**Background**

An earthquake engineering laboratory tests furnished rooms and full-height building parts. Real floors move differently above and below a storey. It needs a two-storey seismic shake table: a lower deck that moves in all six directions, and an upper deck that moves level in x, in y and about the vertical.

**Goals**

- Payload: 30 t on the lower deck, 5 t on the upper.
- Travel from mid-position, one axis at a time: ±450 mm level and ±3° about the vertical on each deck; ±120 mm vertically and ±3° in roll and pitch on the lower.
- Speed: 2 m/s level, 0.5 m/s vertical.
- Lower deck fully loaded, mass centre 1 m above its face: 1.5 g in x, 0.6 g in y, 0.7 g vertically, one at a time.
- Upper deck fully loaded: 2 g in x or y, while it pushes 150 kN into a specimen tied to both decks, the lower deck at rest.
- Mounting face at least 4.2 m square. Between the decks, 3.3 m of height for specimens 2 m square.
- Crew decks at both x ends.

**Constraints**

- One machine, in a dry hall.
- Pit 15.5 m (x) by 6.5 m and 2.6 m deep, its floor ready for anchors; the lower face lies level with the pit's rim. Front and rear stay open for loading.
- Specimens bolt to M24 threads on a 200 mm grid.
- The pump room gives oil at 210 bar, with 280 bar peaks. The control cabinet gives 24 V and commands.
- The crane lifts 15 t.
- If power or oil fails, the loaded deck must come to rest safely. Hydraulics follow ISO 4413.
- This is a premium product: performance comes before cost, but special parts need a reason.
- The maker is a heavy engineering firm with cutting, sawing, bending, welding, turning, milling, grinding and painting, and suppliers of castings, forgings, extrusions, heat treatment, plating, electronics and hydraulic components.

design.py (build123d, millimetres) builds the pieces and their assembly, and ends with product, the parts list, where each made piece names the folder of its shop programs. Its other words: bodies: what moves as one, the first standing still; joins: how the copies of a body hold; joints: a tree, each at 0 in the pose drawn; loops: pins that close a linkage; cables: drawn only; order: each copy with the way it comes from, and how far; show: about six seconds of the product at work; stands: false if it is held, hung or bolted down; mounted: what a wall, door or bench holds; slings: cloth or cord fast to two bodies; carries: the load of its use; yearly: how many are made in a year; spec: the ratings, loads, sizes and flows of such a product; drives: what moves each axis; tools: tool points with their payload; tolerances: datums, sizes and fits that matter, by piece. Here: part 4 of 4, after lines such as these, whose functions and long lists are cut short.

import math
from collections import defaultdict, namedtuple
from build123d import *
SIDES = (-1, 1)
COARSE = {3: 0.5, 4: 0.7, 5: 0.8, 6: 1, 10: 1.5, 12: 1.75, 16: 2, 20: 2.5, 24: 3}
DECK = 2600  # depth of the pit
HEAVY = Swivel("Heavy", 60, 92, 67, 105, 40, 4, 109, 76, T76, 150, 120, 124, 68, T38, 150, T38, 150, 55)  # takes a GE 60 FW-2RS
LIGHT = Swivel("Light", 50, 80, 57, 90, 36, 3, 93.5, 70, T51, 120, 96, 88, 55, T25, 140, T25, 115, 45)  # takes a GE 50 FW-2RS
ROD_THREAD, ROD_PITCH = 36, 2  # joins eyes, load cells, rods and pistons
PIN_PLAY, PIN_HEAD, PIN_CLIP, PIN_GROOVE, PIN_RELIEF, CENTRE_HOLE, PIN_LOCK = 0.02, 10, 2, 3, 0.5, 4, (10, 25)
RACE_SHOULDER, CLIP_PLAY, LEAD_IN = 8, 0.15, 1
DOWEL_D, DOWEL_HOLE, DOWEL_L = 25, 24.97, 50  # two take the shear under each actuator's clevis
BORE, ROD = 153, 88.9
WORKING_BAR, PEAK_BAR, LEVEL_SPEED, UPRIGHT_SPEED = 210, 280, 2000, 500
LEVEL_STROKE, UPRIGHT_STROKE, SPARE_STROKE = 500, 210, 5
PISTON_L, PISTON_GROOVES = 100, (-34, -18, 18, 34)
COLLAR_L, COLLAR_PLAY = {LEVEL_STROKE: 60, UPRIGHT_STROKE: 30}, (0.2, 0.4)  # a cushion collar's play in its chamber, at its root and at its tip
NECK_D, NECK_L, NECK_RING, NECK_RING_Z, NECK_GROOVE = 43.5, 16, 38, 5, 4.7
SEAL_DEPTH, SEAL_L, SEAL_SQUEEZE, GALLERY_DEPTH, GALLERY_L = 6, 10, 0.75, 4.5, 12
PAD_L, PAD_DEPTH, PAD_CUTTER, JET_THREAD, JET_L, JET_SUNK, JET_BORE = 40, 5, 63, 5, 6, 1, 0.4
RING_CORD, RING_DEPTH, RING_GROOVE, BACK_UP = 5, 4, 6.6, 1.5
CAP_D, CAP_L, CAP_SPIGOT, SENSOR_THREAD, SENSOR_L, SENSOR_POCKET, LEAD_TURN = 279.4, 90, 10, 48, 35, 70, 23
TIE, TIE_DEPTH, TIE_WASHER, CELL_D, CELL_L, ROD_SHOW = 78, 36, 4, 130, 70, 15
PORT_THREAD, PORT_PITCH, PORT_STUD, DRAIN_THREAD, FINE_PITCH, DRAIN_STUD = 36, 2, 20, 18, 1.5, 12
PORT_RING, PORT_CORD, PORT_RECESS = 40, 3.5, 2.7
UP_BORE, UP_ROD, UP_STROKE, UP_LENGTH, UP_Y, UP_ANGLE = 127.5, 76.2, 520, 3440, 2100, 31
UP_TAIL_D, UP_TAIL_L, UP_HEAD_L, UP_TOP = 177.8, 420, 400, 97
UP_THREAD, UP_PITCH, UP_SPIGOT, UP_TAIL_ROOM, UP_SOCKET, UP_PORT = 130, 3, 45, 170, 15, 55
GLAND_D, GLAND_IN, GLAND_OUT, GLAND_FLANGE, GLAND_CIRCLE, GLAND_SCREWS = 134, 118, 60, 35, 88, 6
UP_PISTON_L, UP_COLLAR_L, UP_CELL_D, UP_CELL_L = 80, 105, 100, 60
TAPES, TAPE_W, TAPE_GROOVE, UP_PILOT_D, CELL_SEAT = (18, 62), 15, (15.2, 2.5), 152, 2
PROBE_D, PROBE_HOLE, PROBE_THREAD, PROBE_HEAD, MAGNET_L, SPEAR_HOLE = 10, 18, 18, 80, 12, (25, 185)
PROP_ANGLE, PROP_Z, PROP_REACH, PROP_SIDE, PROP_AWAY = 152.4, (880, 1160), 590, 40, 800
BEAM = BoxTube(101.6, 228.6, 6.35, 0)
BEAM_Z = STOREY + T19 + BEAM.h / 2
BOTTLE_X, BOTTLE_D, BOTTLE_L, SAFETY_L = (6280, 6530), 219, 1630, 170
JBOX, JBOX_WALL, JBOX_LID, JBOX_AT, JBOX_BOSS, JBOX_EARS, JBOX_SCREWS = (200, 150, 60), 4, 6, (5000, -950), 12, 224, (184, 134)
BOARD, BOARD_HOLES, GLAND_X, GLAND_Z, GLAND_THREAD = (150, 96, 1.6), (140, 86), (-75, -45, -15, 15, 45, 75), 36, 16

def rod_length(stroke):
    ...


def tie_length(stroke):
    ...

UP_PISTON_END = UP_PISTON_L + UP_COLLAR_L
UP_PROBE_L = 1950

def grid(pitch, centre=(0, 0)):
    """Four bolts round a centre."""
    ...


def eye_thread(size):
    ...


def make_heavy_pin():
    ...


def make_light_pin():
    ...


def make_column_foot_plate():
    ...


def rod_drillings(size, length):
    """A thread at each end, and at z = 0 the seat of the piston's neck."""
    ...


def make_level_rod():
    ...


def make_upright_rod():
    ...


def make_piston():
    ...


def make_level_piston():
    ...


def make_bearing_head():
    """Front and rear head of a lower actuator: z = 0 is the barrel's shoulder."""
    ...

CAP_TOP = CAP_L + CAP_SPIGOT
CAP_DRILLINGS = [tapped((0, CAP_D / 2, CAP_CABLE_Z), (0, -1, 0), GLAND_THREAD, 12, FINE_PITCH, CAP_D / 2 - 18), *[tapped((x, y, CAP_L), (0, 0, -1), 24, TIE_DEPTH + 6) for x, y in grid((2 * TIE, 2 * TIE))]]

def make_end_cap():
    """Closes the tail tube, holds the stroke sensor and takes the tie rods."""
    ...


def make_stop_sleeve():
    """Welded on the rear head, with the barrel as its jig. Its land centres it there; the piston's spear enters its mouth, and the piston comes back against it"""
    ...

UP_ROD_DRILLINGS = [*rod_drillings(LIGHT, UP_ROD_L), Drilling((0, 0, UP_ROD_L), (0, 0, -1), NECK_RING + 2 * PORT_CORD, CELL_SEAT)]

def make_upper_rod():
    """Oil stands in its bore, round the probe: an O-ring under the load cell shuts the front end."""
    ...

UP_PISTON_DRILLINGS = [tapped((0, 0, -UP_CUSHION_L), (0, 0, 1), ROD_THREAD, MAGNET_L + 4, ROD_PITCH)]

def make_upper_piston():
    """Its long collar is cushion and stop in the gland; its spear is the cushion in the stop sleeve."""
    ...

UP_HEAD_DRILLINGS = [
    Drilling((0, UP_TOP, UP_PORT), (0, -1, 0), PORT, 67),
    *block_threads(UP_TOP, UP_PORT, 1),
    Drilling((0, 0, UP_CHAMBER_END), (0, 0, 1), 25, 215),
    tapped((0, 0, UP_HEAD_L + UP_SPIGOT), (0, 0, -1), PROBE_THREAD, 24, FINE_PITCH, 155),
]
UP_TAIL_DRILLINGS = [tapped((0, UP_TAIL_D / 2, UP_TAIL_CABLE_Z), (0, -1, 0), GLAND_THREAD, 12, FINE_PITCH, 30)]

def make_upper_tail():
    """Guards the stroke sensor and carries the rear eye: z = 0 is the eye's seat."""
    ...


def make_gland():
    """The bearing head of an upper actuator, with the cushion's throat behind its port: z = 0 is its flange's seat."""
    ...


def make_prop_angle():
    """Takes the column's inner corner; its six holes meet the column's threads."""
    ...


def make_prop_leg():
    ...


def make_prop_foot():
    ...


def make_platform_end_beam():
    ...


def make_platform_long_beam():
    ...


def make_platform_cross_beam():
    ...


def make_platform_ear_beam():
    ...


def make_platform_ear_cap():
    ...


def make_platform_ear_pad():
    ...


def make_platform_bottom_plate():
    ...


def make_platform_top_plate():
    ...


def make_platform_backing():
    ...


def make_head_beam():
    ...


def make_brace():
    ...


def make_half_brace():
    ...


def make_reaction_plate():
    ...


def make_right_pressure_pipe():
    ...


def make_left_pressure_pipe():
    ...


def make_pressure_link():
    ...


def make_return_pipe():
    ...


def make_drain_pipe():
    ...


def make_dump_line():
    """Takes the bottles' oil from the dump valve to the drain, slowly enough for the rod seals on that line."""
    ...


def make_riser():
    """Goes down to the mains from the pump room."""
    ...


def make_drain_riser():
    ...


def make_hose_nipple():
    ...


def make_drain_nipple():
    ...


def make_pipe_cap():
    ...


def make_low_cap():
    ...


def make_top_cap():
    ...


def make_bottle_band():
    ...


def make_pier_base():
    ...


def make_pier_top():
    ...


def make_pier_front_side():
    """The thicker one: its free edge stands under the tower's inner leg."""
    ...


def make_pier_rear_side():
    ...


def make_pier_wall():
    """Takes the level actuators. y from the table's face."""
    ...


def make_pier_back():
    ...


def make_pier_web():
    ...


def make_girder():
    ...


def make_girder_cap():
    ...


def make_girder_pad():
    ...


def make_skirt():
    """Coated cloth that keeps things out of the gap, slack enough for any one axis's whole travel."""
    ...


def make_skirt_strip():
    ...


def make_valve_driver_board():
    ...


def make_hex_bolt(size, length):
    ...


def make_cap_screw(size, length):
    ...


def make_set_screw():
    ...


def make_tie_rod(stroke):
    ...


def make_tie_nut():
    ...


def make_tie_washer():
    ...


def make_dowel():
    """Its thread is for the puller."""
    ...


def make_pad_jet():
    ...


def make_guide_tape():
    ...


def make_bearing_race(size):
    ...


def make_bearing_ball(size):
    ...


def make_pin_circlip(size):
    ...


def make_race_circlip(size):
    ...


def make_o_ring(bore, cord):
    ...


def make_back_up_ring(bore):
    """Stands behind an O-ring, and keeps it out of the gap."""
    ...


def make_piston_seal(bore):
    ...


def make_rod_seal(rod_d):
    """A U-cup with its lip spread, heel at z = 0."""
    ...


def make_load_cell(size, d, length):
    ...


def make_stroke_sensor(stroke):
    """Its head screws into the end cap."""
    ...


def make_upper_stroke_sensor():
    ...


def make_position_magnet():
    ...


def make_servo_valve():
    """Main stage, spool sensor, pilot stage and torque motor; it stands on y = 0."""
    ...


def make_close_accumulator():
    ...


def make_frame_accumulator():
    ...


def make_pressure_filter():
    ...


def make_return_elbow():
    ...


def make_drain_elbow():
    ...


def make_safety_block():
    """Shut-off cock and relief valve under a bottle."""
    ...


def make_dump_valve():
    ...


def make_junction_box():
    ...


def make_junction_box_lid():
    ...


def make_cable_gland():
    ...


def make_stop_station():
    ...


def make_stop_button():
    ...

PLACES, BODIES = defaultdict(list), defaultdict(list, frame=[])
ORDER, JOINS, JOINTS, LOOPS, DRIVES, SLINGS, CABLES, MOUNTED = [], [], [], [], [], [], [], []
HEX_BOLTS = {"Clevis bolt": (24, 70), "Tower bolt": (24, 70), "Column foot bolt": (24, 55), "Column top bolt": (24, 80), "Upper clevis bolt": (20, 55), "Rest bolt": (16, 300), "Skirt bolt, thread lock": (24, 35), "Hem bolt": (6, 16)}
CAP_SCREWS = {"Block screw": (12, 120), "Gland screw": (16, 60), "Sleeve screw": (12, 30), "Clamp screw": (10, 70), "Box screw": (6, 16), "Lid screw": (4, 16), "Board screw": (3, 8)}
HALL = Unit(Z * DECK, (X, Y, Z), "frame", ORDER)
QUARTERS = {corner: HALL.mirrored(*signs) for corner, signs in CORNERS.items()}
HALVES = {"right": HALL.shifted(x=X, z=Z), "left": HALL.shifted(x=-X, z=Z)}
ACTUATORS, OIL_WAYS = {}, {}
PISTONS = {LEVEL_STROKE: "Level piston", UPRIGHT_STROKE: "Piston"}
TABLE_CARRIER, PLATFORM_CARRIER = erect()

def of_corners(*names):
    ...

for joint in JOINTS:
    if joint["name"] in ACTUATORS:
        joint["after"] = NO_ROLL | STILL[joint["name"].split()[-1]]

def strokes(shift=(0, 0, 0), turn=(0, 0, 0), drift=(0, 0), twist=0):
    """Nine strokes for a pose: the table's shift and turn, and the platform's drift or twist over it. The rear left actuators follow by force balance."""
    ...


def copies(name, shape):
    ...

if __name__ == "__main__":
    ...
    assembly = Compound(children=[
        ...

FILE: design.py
        *copies("Head beam", make_head_beam()),  # Head beam
        *copies("Brace", make_brace()),  # Brace
        *copies("Half brace", make_half_brace()),  # Half brace
        *copies("Reaction plate", make_reaction_plate()),  # Reaction plate
        *copies("Prop angle", make_prop_angle()),  # Prop angle
        *copies("Prop leg", make_prop_leg()),  # Prop leg
        *copies("Prop foot", make_prop_foot()),  # Prop foot
        *copies("Pier base", make_pier_base()),  # Pier base
        *copies("Pier top", make_pier_top()),  # Pier top
        *copies("Pier front side", make_pier_front_side()),  # Pier front side
        *copies("Pier rear side", make_pier_rear_side()),  # Pier rear side
        *copies("Pier wall", make_pier_wall()),  # Pier wall
        *copies("Pier back", make_pier_back()),  # Pier back
        *copies("Pier web", make_pier_web()),  # Pier web
        *copies("Girder", make_girder()),  # Girder
        *copies("Girder cap", make_girder_cap()),  # Girder cap
        *copies("Girder pad", make_girder_pad()),  # Girder pad
        *copies("Column foot plate", make_column_foot_plate()),  # Column foot plate
        *copies("Right pressure pipe", make_right_pressure_pipe()),  # Right pressure pipe
        *copies("Left pressure pipe", make_left_pressure_pipe()),  # Left pressure pipe
        *copies("Pressure link", make_pressure_link()),  # Pressure link
        *copies("Pressure riser", make_riser()),  # Pressure riser
        *copies("Return pipe", make_return_pipe()),  # Return pipe
        *copies("Return riser", make_riser()),  # Return riser
        *copies("Drain pipe", make_drain_pipe()),  # Drain pipe
        *copies("Drain riser", make_drain_riser()),  # Drain riser
        *copies("Dump line", make_dump_line()),  # Dump line
        *copies("Hose nipple", make_hose_nipple()),  # Hose nipple
        *copies("Drain nipple", make_drain_nipple()),  # Drain nipple
        *copies("Skirt strip", make_skirt_strip()),  # Skirt strip
        *copies("Pipe cap", make_pipe_cap()),  # Pipe cap
        *copies("Low cap", make_low_cap()),  # Low cap
        *copies("Top cap", make_top_cap()),  # Top cap
        *copies("Bottle band", make_bottle_band()),  # Bottle band
        *copies("Stop sleeve", make_stop_sleeve()),  # Stop sleeve
        *copies("End cap", make_end_cap()),  # End cap
        *copies("Upper tail", make_upper_tail()),  # Upper tail
        *copies("Heavy pin", make_heavy_pin()),  # Heavy pin
        *copies("Light pin", make_light_pin()),  # Light pin
        *copies("Level rod", make_level_rod()),  # Level rod
        *copies("Upright rod", make_upright_rod()),  # Upright rod
        *copies("Upper rod", make_upper_rod()),  # Upper rod
        *copies("Piston", make_piston()),  # Piston
        *copies("Level piston", make_level_piston()),  # Level piston
        *copies("Upper piston", make_upper_piston()),  # Upper piston
        *copies("Bearing head", make_bearing_head()),  # Bearing head
        *copies("Gland", make_gland()),  # Gland
        *copies("Platform end beam", make_platform_end_beam()),  # Platform end beam
        *copies("Platform long beam", make_platform_long_beam()),  # Platform long beam
        *copies("Platform cross beam", make_platform_cross_beam()),  # Platform cross beam
        *copies("Platform ear beam", make_platform_ear_beam()),  # Platform ear beam
        *copies("Platform ear cap", make_platform_ear_cap()),  # Platform ear cap
        *copies("Platform ear pad", make_platform_ear_pad()),  # Platform ear pad
        *copies("Platform bottom plate", make_platform_bottom_plate()),  # Platform bottom plate
        *copies("Platform top plate", make_platform_top_plate()),  # Platform top plate
        *copies("Platform backing", make_platform_backing()),  # Platform backing
        *copies("Skirt", make_skirt()),  # Skirt
        *copies("Valve driver board", make_valve_driver_board()),  # Valve driver board
        *copies("Clevis bolt", make_hex_bolt(*HEX_BOLTS["Clevis bolt"])),  # Clevis bolt
        *copies("Tower bolt", make_hex_bolt(*HEX_BOLTS["Tower bolt"])),  # Tower bolt
        *copies("Column foot bolt", make_hex_bolt(*HEX_BOLTS["Column foot bolt"])),  # Column foot bolt
        *copies("Column top bolt", make_hex_bolt(*HEX_BOLTS["Column top bolt"])),  # Column top bolt
        *copies("Upper clevis bolt", make_hex_bolt(*HEX_BOLTS["Upper clevis bolt"])),  # Upper clevis bolt
        *copies("Rest bolt", make_hex_bolt(*HEX_BOLTS["Rest bolt"])),  # Rest bolt
        *copies("Skirt bolt, thread lock", make_hex_bolt(*HEX_BOLTS["Skirt bolt, thread lock"])),  # Skirt bolt, thread lock
        *copies("Hem bolt", make_hex_bolt(*HEX_BOLTS["Hem bolt"])),  # Hem bolt
        *copies("Block screw", make_cap_screw(*CAP_SCREWS["Block screw"])),  # Block screw
        *copies("Gland screw", make_cap_screw(*CAP_SCREWS["Gland screw"])),  # Gland screw
        *copies("Sleeve screw", make_cap_screw(*CAP_SCREWS["Sleeve screw"])),  # Sleeve screw
        *copies("Clamp screw", make_cap_screw(*CAP_SCREWS["Clamp screw"])),  # Clamp screw
        *copies("Box screw", make_cap_screw(*CAP_SCREWS["Box screw"])),  # Box screw
        *copies("Lid screw", make_cap_screw(*CAP_SCREWS["Lid screw"])),  # Lid screw
        *copies("Board screw", make_cap_screw(*CAP_SCREWS["Board screw"])),  # Board screw
        *copies("Heavy bearing race", make_bearing_race(HEAVY)),  # Heavy bearing race
        *copies("Heavy bearing ball", make_bearing_ball(HEAVY)),  # Heavy bearing ball
        *copies("Heavy pin circlip", make_pin_circlip(HEAVY)),  # Heavy pin circlip
        *copies("Heavy race circlip", make_race_circlip(HEAVY)),  # Heavy race circlip
        *copies("Heavy load cell", make_load_cell(HEAVY, CELL_D, CELL_L)),  # Heavy load cell
        *copies("Light bearing race", make_bearing_race(LIGHT)),  # Light bearing race
        *copies("Light bearing ball", make_bearing_ball(LIGHT)),  # Light bearing ball
        *copies("Light pin circlip", make_pin_circlip(LIGHT)),  # Light pin circlip
        *copies("Light race circlip", make_race_circlip(LIGHT)),  # Light race circlip
        *copies("Light load cell", make_load_cell(LIGHT, UP_CELL_D, UP_CELL_L)),  # Light load cell
        *copies("Level tie rod", make_tie_rod(LEVEL_STROKE)),  # Level tie rod
        *copies("Level stroke sensor", make_stroke_sensor(LEVEL_STROKE)),  # Level stroke sensor
        *copies("Upright tie rod", make_tie_rod(UPRIGHT_STROKE)),  # Upright tie rod
        *copies("Upright stroke sensor", make_stroke_sensor(UPRIGHT_STROKE)),  # Upright stroke sensor
        *copies("Set screw", make_set_screw()),  # Set screw
        *copies("Tie nut", make_tie_nut()),  # Tie nut
        *copies("Tie washer", make_tie_washer()),  # Tie washer
        *copies("Dowel", make_dowel()),  # Dowel
        *copies("Pad jet", make_pad_jet()),  # Pad jet
        *copies("Position magnet", make_position_magnet()),  # Position magnet
        *copies("Guide tape", make_guide_tape()),  # Guide tape
        *copies("Rod O-ring", make_o_ring(NECK_RING, PORT_CORD)),  # Rod O-ring
        *copies("Cable gland", make_cable_gland()),  # Cable gland
        *copies("Barrel O-ring", make_o_ring(BORE - 2 * RING_DEPTH, RING_CORD)),  # Barrel O-ring
        *copies("Gland O-ring", make_o_ring(GLAND_D - 2 * RING_DEPTH, RING_CORD)),  # Gland O-ring
        *copies("Barrel back-up ring", make_back_up_ring(BORE)),  # Barrel back-up ring
        *copies("Gland back-up ring", make_back_up_ring(GLAND_D)),  # Gland back-up ring
        *copies("Heavy piston seal", make_piston_seal(BORE)),  # Heavy piston seal
        *copies("Light piston seal", make_piston_seal(UP_BORE)),  # Light piston seal
        *copies("Port O-ring", make_o_ring(PORT_RING, PORT_CORD)),  # Port O-ring
        *copies("Heavy rod seal", make_rod_seal(ROD)),  # Heavy rod seal
        *copies("Light rod seal", make_rod_seal(UP_ROD)),  # Light rod seal
        *copies("Upper stroke sensor", make_upper_stroke_sensor()),  # Upper stroke sensor
        *copies("Servo valve", make_servo_valve()),  # Servo valve
        *copies("Close accumulator", make_close_accumulator()),  # Close accumulator
        *copies("Frame accumulator", make_frame_accumulator()),  # Frame accumulator
        *copies("Pressure filter", make_pressure_filter()),  # Pressure filter
        *copies("Return elbow", make_return_elbow()),  # Return elbow
        *copies("Drain elbow", make_drain_elbow()),  # Drain elbow
        *copies("Safety block", make_safety_block()),  # Safety block
        *copies("Dump valve", make_dump_valve()),  # Dump valve
        *copies("Junction box", make_junction_box()),  # Junction box
        *copies("Junction box lid", make_junction_box_lid()),  # Junction box lid
        *copies("Stop station", make_stop_station()),  # Stop station
        *copies("Stop button", make_stop_button()),  # Stop button
    ])

STEEL, ALLOY_STEEL, ALUMINIUM, HARD_ALUMINIUM = "structural steel S355", "alloy steel 42CrMo4", "aluminium 6061-T6", "aluminium 7075-T6"
PIN_STEEL = "alloy steel 30CrNiMo8"  # yields near 900 MPa in the pins' size
MADE = {
    (STEEL, "#1c1c1f paint"): [
        "Heavy eye", "Light eye", "Column eye", "Heavy lug", "Light lug", "Heavy clevis base", "Light clevis base", "Column top plate",
        "Level barrel", "Upright barrel", "Level tail tube", "Upright tail tube", "Sole plate", "Parking post", "Parking pad", "Parking beam", "Floor plate",
        "Column", "Column sleeve", "Column end plate", "Sleeve end plate", "Stopper cheek", "Stopper back", "Stopper tube",
        "Rest post", "Rest cap", "Rest arm", "Rest bar", "Rest knee", "Rest saddle", "Rest clamp plate", "Rest back plate",
        "Right accumulator block", "Left accumulator block", "Accumulator stub", "Service block", "Service cap", "Service stand", "Pipe rail", "Low rail", "Top rail",
        "Side deck leg", "Side deck foot", "Side deck fascia", "Side deck beam", "Side deck joist", "Side deck rail", "Side deck diagonal", "Hem strip",
    ],
    (STEEL, "#36373c paint"): [
        "Upper barrel", "Upper rear head", "Nose", "Manifold", "Port block", "Pipe steady",
        "Level feed pipe", "Upright feed pipe", "Upper feed pipe", "Level leak pipe", "Upright leak pipe", "Upper leak pipe",
    ],
    (STEEL, "#403b39 paint"): ["Deck plate", "Table rib", "Table rim", "Table skin", "Table seat", "Table pad"],
    (STEEL, "#4a4a48 paint"): ["Side deck plate", "Side deck end plate"],
    (STEEL, "#d8d2c0 paint"): [
        "Tower foot", "Tower stub", "Tower splice", "Inner leg", "Outer leg", "Head post", "Leg cap", "Leg cheek", "Girt", "Head beam", "Brace", "Half brace", "Reaction plate",
        "Prop angle", "Prop leg", "Prop foot",
    ],
    (STEEL, "#7d7a73 paint"): ["Pier base", "Pier top", "Pier front side", "Pier rear side", "Pier wall", "Pier back", "Pier web", "Girder", "Girder cap", "Girder pad", "Column foot plate"],
    (STEEL, "#d42a14 paint"): ["Right pressure pipe", "Left pressure pipe", "Pressure link", "Pressure riser"],
    (STEEL, "#12459c paint"): ["Return pipe", "Return riser"],
    (STEEL, "#c4c6c8 paint"): ["Drain pipe", "Drain riser", "Dump line", "Hose nipple", "Drain nipple", "Skirt strip"],
    (STEEL, "zinc steel"): ["Pipe cap", "Low cap", "Top cap", "Bottle band"],
    (STEEL, "steel"): ["Stop sleeve"],
    (ALLOY_STEEL, "#36373c paint"): ["End cap", "Upper tail"],
    (PIN_STEEL, "blackened steel"): ["Heavy pin", "Light pin"],
    (ALLOY_STEEL, "chrome"): ["Level rod", "Upright rod", "Upper rod"],
    (ALLOY_STEEL, "steel"): ["Piston", "Level piston", "Upper piston"],
    (HARD_ALUMINIUM, "black anodised aluminium"): ["Bearing head", "Gland"],
    (ALUMINIUM, "aluminium"): [
        "Platform end beam", "Platform long beam", "Platform cross beam", "Platform ear beam", "Platform ear cap", "Platform ear pad", "Platform bottom plate", "Platform top plate", "Platform backing",
    ],
    ("fabric", "white fabric"): ["Skirt"],
    ("FR4", "green"): ["Valve driver board"],
}


def thread(male, d, pitch, start, end):
    """A thread between two points, or between two heights on the piece's axis."""
    start, end = [p if isinstance(p, tuple) else (0, 0, p) for p in (start, end)]
    return {"male": male, "d": d, "pitch": pitch, "from": list(start), "to": list(end)}


def studs(size, *ends):
    return [thread(True, ROD_THREAD, ROD_PITCH, z, z + way * size.stud) for z, way in ends]


def sockets(holes):
    return [thread(False, hole.tap, hole.pitch or COARSE[hole.tap], hole.at, tuple(Vector(hole.at) + Vector(hole.along) * hole.tap_depth)) for hole in holes if hole.tap]

def bought(name, material, finish, grams, *threads):
    return {"bought": name, "material": material, "finish": finish, "grams": grams, **({"threads": list(threads)} if threads else {})}


PORT_END = thread(True, PORT_THREAD, PORT_PITCH, 0, -PORT_STUD)  # each stud brings its own soft seal
THREADED = {
    "Heavy eye": sockets(eye_thread(HEAVY)),
    "Light eye": sockets(eye_thread(LIGHT)),
    **{name: studs(HEAVY, *[(way * (PISTON_L / 2 + COLLAR_L[stroke] + NECK_L), way) for way in SIDES]) for stroke, name in PISTONS.items()},
    "Level rod": sockets(rod_drillings(HEAVY, rod_length(LEVEL_STROKE))),
    "Upright rod": sockets(rod_drillings(HEAVY, rod_length(UPRIGHT_STROKE))),
    "End cap": [*studs(HEAVY, (0, -1)), *sockets(CAP_DRILLINGS), thread(False, SENSOR_THREAD, FINE_PITCH, CAP_TOP, CAP_TOP - SENSOR_L - 3)],
    "Upper piston": [*studs(LIGHT, (UP_PISTON_END + NECK_L, 1)), *sockets(UP_PISTON_DRILLINGS)],
    "Upper rod": sockets(UP_ROD_DRILLINGS),
    "Upper rear head": [thread(True, UP_THREAD, UP_PITCH, UP_HEAD_L, UP_HEAD_L + UP_SPIGOT), *sockets(UP_HEAD_DRILLINGS)],
    "Upper tail": [*studs(LIGHT, (0, -1)), *sockets(UP_TAIL_DRILLINGS), thread(False, UP_THREAD, UP_PITCH, UP_TAIL_L, UP_TAIL_L - UP_SPIGOT - 2 * UP_PITCH)],
}
PIECES = {name: {"folder": name.lower().replace(" ", "_"), "material": material, "finish": finish} for (material, finish), names in MADE.items() for name in names}
PIECES["Pressure riser"]["folder"] = PIECES["Return riser"]["folder"] = "riser"
for piece, threads in THREADED.items():
    PIECES[piece]["threads"] = threads
PIECES |= {name: {"bought": f"ISO4017 M{d}x{length}"} for name, (d, length) in HEX_BOLTS.items()}
PIECES |= {name: {"bought": f"ISO4762 M{d}x{length}"} for name, (d, length) in CAP_SCREWS.items()}
for size, grams, cell_l, cell_grams in ((HEAVY, 2400, CELL_L, 7000), (LIGHT, 1500, UP_CELL_L, 3600)):
    bearing = f"spherical plain bearing GE {size.pin} FW-2RS, PTFE lined, {size.race} outside, with two spacer rings"
    PIECES |= {
        f"{size.name} bearing race": bought(bearing, "bearing steel 100Cr6", "steel", round(0.3 * grams)),
        f"{size.name} bearing ball": bought(bearing, "bearing steel 100Cr6", "chrome", round(0.7 * grams)),
        f"{size.name} pin circlip": bought(f"shaft circlip DIN 471 {size.pin} x {PIN_CLIP}, groove {size.pin - PIN_GROOVE} x {PIN_CLIP + CLIP_PLAY}", "spring steel", "blackened steel", round(size.pin / 4.7)),
        f"{size.name} race circlip": bought(f"bore circlip DIN 472 {size.race} x {size.clip}, groove {size.clip_groove} x {size.clip + CLIP_PLAY}", "spring steel", "blackened steel", round(size.race * size.clip / 7)),
        f"{size.name} load cell": bought(f"fatigue-rated load cell 300 kN, 450 kN safe overload, M{ROD_THREAD} x {ROD_PITCH} studs", "stainless steel 420", "steel", cell_grams, *studs(size, (0, -1), (cell_l, 1))),
    }
for kind, stroke in (("Level", LEVEL_STROKE), ("Upright", UPRIGHT_STROKE)):
    PIECES |= {
        f"{kind} tie rod": {"bought": f"ROD M24x{tie_length(stroke)}"},
        f"{kind} stroke sensor": bought(f"magnetostrictive stroke sensor {2 * stroke + 20} mm, 24 V, SSI", "stainless steel 304", "steel", 500 + stroke, thread(True, SENSOR_THREAD, FINE_PITCH, 0, -SENSOR_L)),
    }
BOX_THREADS = [thread(False, 3, COARSE[3], (*at, JBOX_BOSS), (*at, JBOX_BOSS - 8)) for at in grid(BOARD_HOLES)]
BOX_THREADS += [thread(False, 4, COARSE[4], (*at, JBOX[2]), (*at, JBOX[2] - 14)) for at in grid(JBOX_SCREWS)]
BOX_THREADS += [thread(False, GLAND_THREAD, FINE_PITCH, (x, -JBOX[1] / 2, GLAND_Z), (x, JBOX_WALL - JBOX[1] / 2, GLAND_Z)) for x in GLAND_X]
STOP_STATION = "emergency stop button in a box with fixing ears, 2 NC"
PIECES |= {
    "Set screw": {"bought": f"ISO4026 M{PIN_LOCK[0]}x{PIN_LOCK[1]}"},
    "Tie nut": {"bought": "ISO4032 M24"},
    "Tie washer": {"bought": "ISO7089 M24"},
    "Dowel": bought(f"hardened pull dowel ISO 8735 {DOWEL_D} m6 x {DOWEL_L}", "bearing steel 100Cr6", "steel", 150),
    "Pad jet": bought(f"orifice plug M{JET_THREAD} x {JET_L}, bore {JET_BORE}", "stainless steel 304", "steel", 0.7, thread(True, JET_THREAD, COARSE[JET_THREAD], 0, -JET_L)),
    "Position magnet": bought(f"ring position magnet in an M{ROD_THREAD} carrier", "brass C360", "brass", 80, thread(True, ROD_THREAD, ROD_PITCH, 0, MAGNET_L)),
    "Guide tape": bought(f"bronze-filled PTFE guide tape {TAPE_W} x {TAPE_GROOVE[1]}", "PTFE", "brown plastic", 45),
    "Rod O-ring": {"bought": f"ORING {NECK_RING}x{PORT_CORD}", "material": "rubber NBR"},
    "Cable gland": {"bought": f"GLAND M{GLAND_THREAD}"},
    "Barrel O-ring": {"bought": f"ORING {BORE - 2 * RING_DEPTH}x{RING_CORD}", "material": "rubber NBR"},
    "Gland O-ring": {"bought": f"ORING {GLAND_D - 2 * RING_DEPTH}x{RING_CORD}", "material": "rubber NBR"},
    "Barrel back-up ring": bought(f"spiral PTFE back-up ring {BORE - 2 * RING_DEPTH} x {BORE} x {BACK_UP}", "PTFE", "white plastic", 6) | {"flexible": True},
    "Gland back-up ring": bought(f"spiral PTFE back-up ring {GLAND_D - 2 * RING_DEPTH} x {GLAND_D} x {BACK_UP}", "PTFE", "white plastic", 5) | {"flexible": True},
    "Heavy piston seal": bought(f"piston seal for a {BORE} bore, PTFE glide ring on an NBR energiser", "rubber NBR", "black rubber", 20),
    "Light piston seal": bought(f"piston seal for a {UP_BORE} bore, PTFE glide ring on an NBR energiser", "rubber NBR", "black rubber", 17),
    "Port O-ring": {"bought": f"ORING {PORT_RING}x{PORT_CORD}", "material": "rubber NBR"},
    "Heavy rod seal": bought(f"low-pressure U-cup rod seal {ROD} x {ROD + 2 * SEAL_DEPTH} x 9", "rubber NBR", "black rubber", 16),
    "Light rod seal": bought(f"low-pressure U-cup rod seal {UP_ROD} x {UP_ROD + 2 * SEAL_DEPTH} x 9", "rubber NBR", "black rubber", 14),
    "Upper stroke sensor": bought(f"magnetostrictive stroke sensor {UP_PROBE_L - 150} mm, 24 V, SSI", "stainless steel 304", "steel", 1500, thread(True, PROBE_THREAD, FINE_PITCH, 0, 20)),
    "Servo valve": bought("three-stage servo valve 1500 L/min, 280 bar, 8 mA pilot, with spool sensor and pressure transmitters", "cast iron", "#2b2c30 paint", 24000),
    "Close accumulator": bought("bladder accumulator 1 L, 330 bar", "steel C45", "#2b2c30 paint", 7000, PORT_END),
    "Frame accumulator": bought("bladder accumulator 42 L, 330 bar", "steel C45", "#8f3a34 paint", 105000, PORT_END),
    "Pressure filter": bought("hose elbow with 10 micron pilot filter, 350 bar", "steel C45", "#2b2c30 paint", 4200, PORT_END),
    "Return elbow": bought("adjustable hose elbow, M36 x 2 stud to DN 32 tail", "steel C45", "zinc steel", 1700, PORT_END),
    "Drain elbow": bought("adjustable hose elbow M18 x 1.5, DN 12", "steel C45", "zinc steel", 190, thread(True, DRAIN_THREAD, FINE_PITCH, 0, -DRAIN_STUD)),
    "Safety block": bought("accumulator safety block DN 20, 330 bar", "steel C45", "zinc steel", 5500, PORT_END, thread(False, PORT_THREAD, PORT_PITCH, SAFETY_L, SAFETY_L - PORT_STUD - 4)),
    "Dump valve": bought("solenoid dump valve 24 V 30 W, 350 bar, 60 L/min, open without current", "cast iron", "#1c1c1f paint", 6500, PORT_END),
    "Junction box": bought("die-cast enclosure 200 x 150 x 66, IP66", "aluminium A380", "grey paint", 820, *BOX_THREADS),
    "Junction box lid": bought("lid of die-cast enclosure 200 x 150", "aluminium A380", "grey paint", 420),
    "Stop station": bought(STOP_STATION, "PC", "yellow plastic", 130),
    "Stop button": bought(STOP_STATION, "PC", "red plastic", 40),
}
TABLE_LOAD_KG, PLATFORM_LOAD_KG = 30000, 5000
DOWELLED = {"Heavy clevis base": ("Sole plate", "Pier wall", "Table seat", "Table pad"), "Light clevis base": ("Reaction plate", "Platform ear pad")}

product = {
    "name": "Nine-axis two-storey seismic shake table",
    "yearly": 1,
    "pieces": PIECES,
    "bodies": dict(BODIES),
    "joins": JOINS,
    "joints": JOINTS,
    "loops": LOOPS,
    "drives": DRIVES,
    "slings": SLINGS,
    # Oil: 210 bar from the pump room, up the risers to the service blocks; each actuator has a pressure, a return and a drain hose.
    # 24 V, 3 A to each of the four junction boxes from the control cabinet, with the commands and the sensors' signals in the same cable.
    # Each board: three channels of +-8 mA for its corner's servo valves; the valve's cable also feeds its stroke sensor and load cell (0.2 A).
    # Each board: the stop button's two contacts feed its drivers, its dump valve (24 V, 1.25 A) and a line back to the cabinet.
    # Once one is pressed, the cabinet cuts the pumps and the other corners, and the bottles empty. Each board's capacitor keeps its drivers alive
    # while the cabinet ramps all valves shut in 0.3 s; then the valves stay centred without current.
    "cables": CABLES,
    "order": ORDER,
    "show": [
        {"move": dict.fromkeys(of_corners("prop"), PROP_AWAY), "seconds": 0.5},
        {"move": strokes((400, 0, 0), drift=(80, 0)), "seconds": 0.7},
        {"move": strokes((-400, 0, 0), drift=(-80, 0)), "seconds": 1.1},
        {"move": strokes((0, 350, 80), drift=(0, 250)), "seconds": 0.9},
        {"move": strokes((0, -350, -100), drift=(0, -250)), "seconds": 1.1},
        {"move": strokes(turn=(2, 0, 3), twist=2), "seconds": 0.8},
        {"move": strokes(turn=(0, 2, -3), twist=-2), "seconds": 0.9},
        {"move": strokes(), "seconds": 0.6},
    ],
    "tools": [
        {"on": TABLE_CARRIER, "at": [0, 0, DECK], "payload_kg": TABLE_LOAD_KG},
        {"on": PLATFORM_CARRIER, "at": [0, 0, DECK + BEAM_Z + BEAM.h / 2], "payload_kg": PLATFORM_LOAD_KG},
    ],
    "carries": [{"on": [f"Deck plate-{k + 1}" for k in range(len(PLACES["Deck plate"]))], "newtons": round(9.81 * TABLE_LOAD_KG)},
                {"on": [f"Platform long beam-{k + 1}" for k in range(len(PLACES["Platform long beam"]))], "newtons": round(9.81 * PLATFORM_LOAD_KG)}],
    "tolerances": {"together": [[base, seat] for base, seats in DOWELLED.items() for seat in seats]},
    "stands": False,
    "mounted": MOUNTED,
    "spec": {
        "grams": 58_200_000,
        "volts": 24,
        "loads": [{"in": f"{kind} barrel-1", "bar": PEAK_BAR} for kind in OIL_WAYS],
        "flows": [{"of": "oil", "bar": WORKING_BAR, "in": valve, "out": chamber, "bore": 28} for ways in OIL_WAYS.values() for valve, chamber in ways],
    },
}
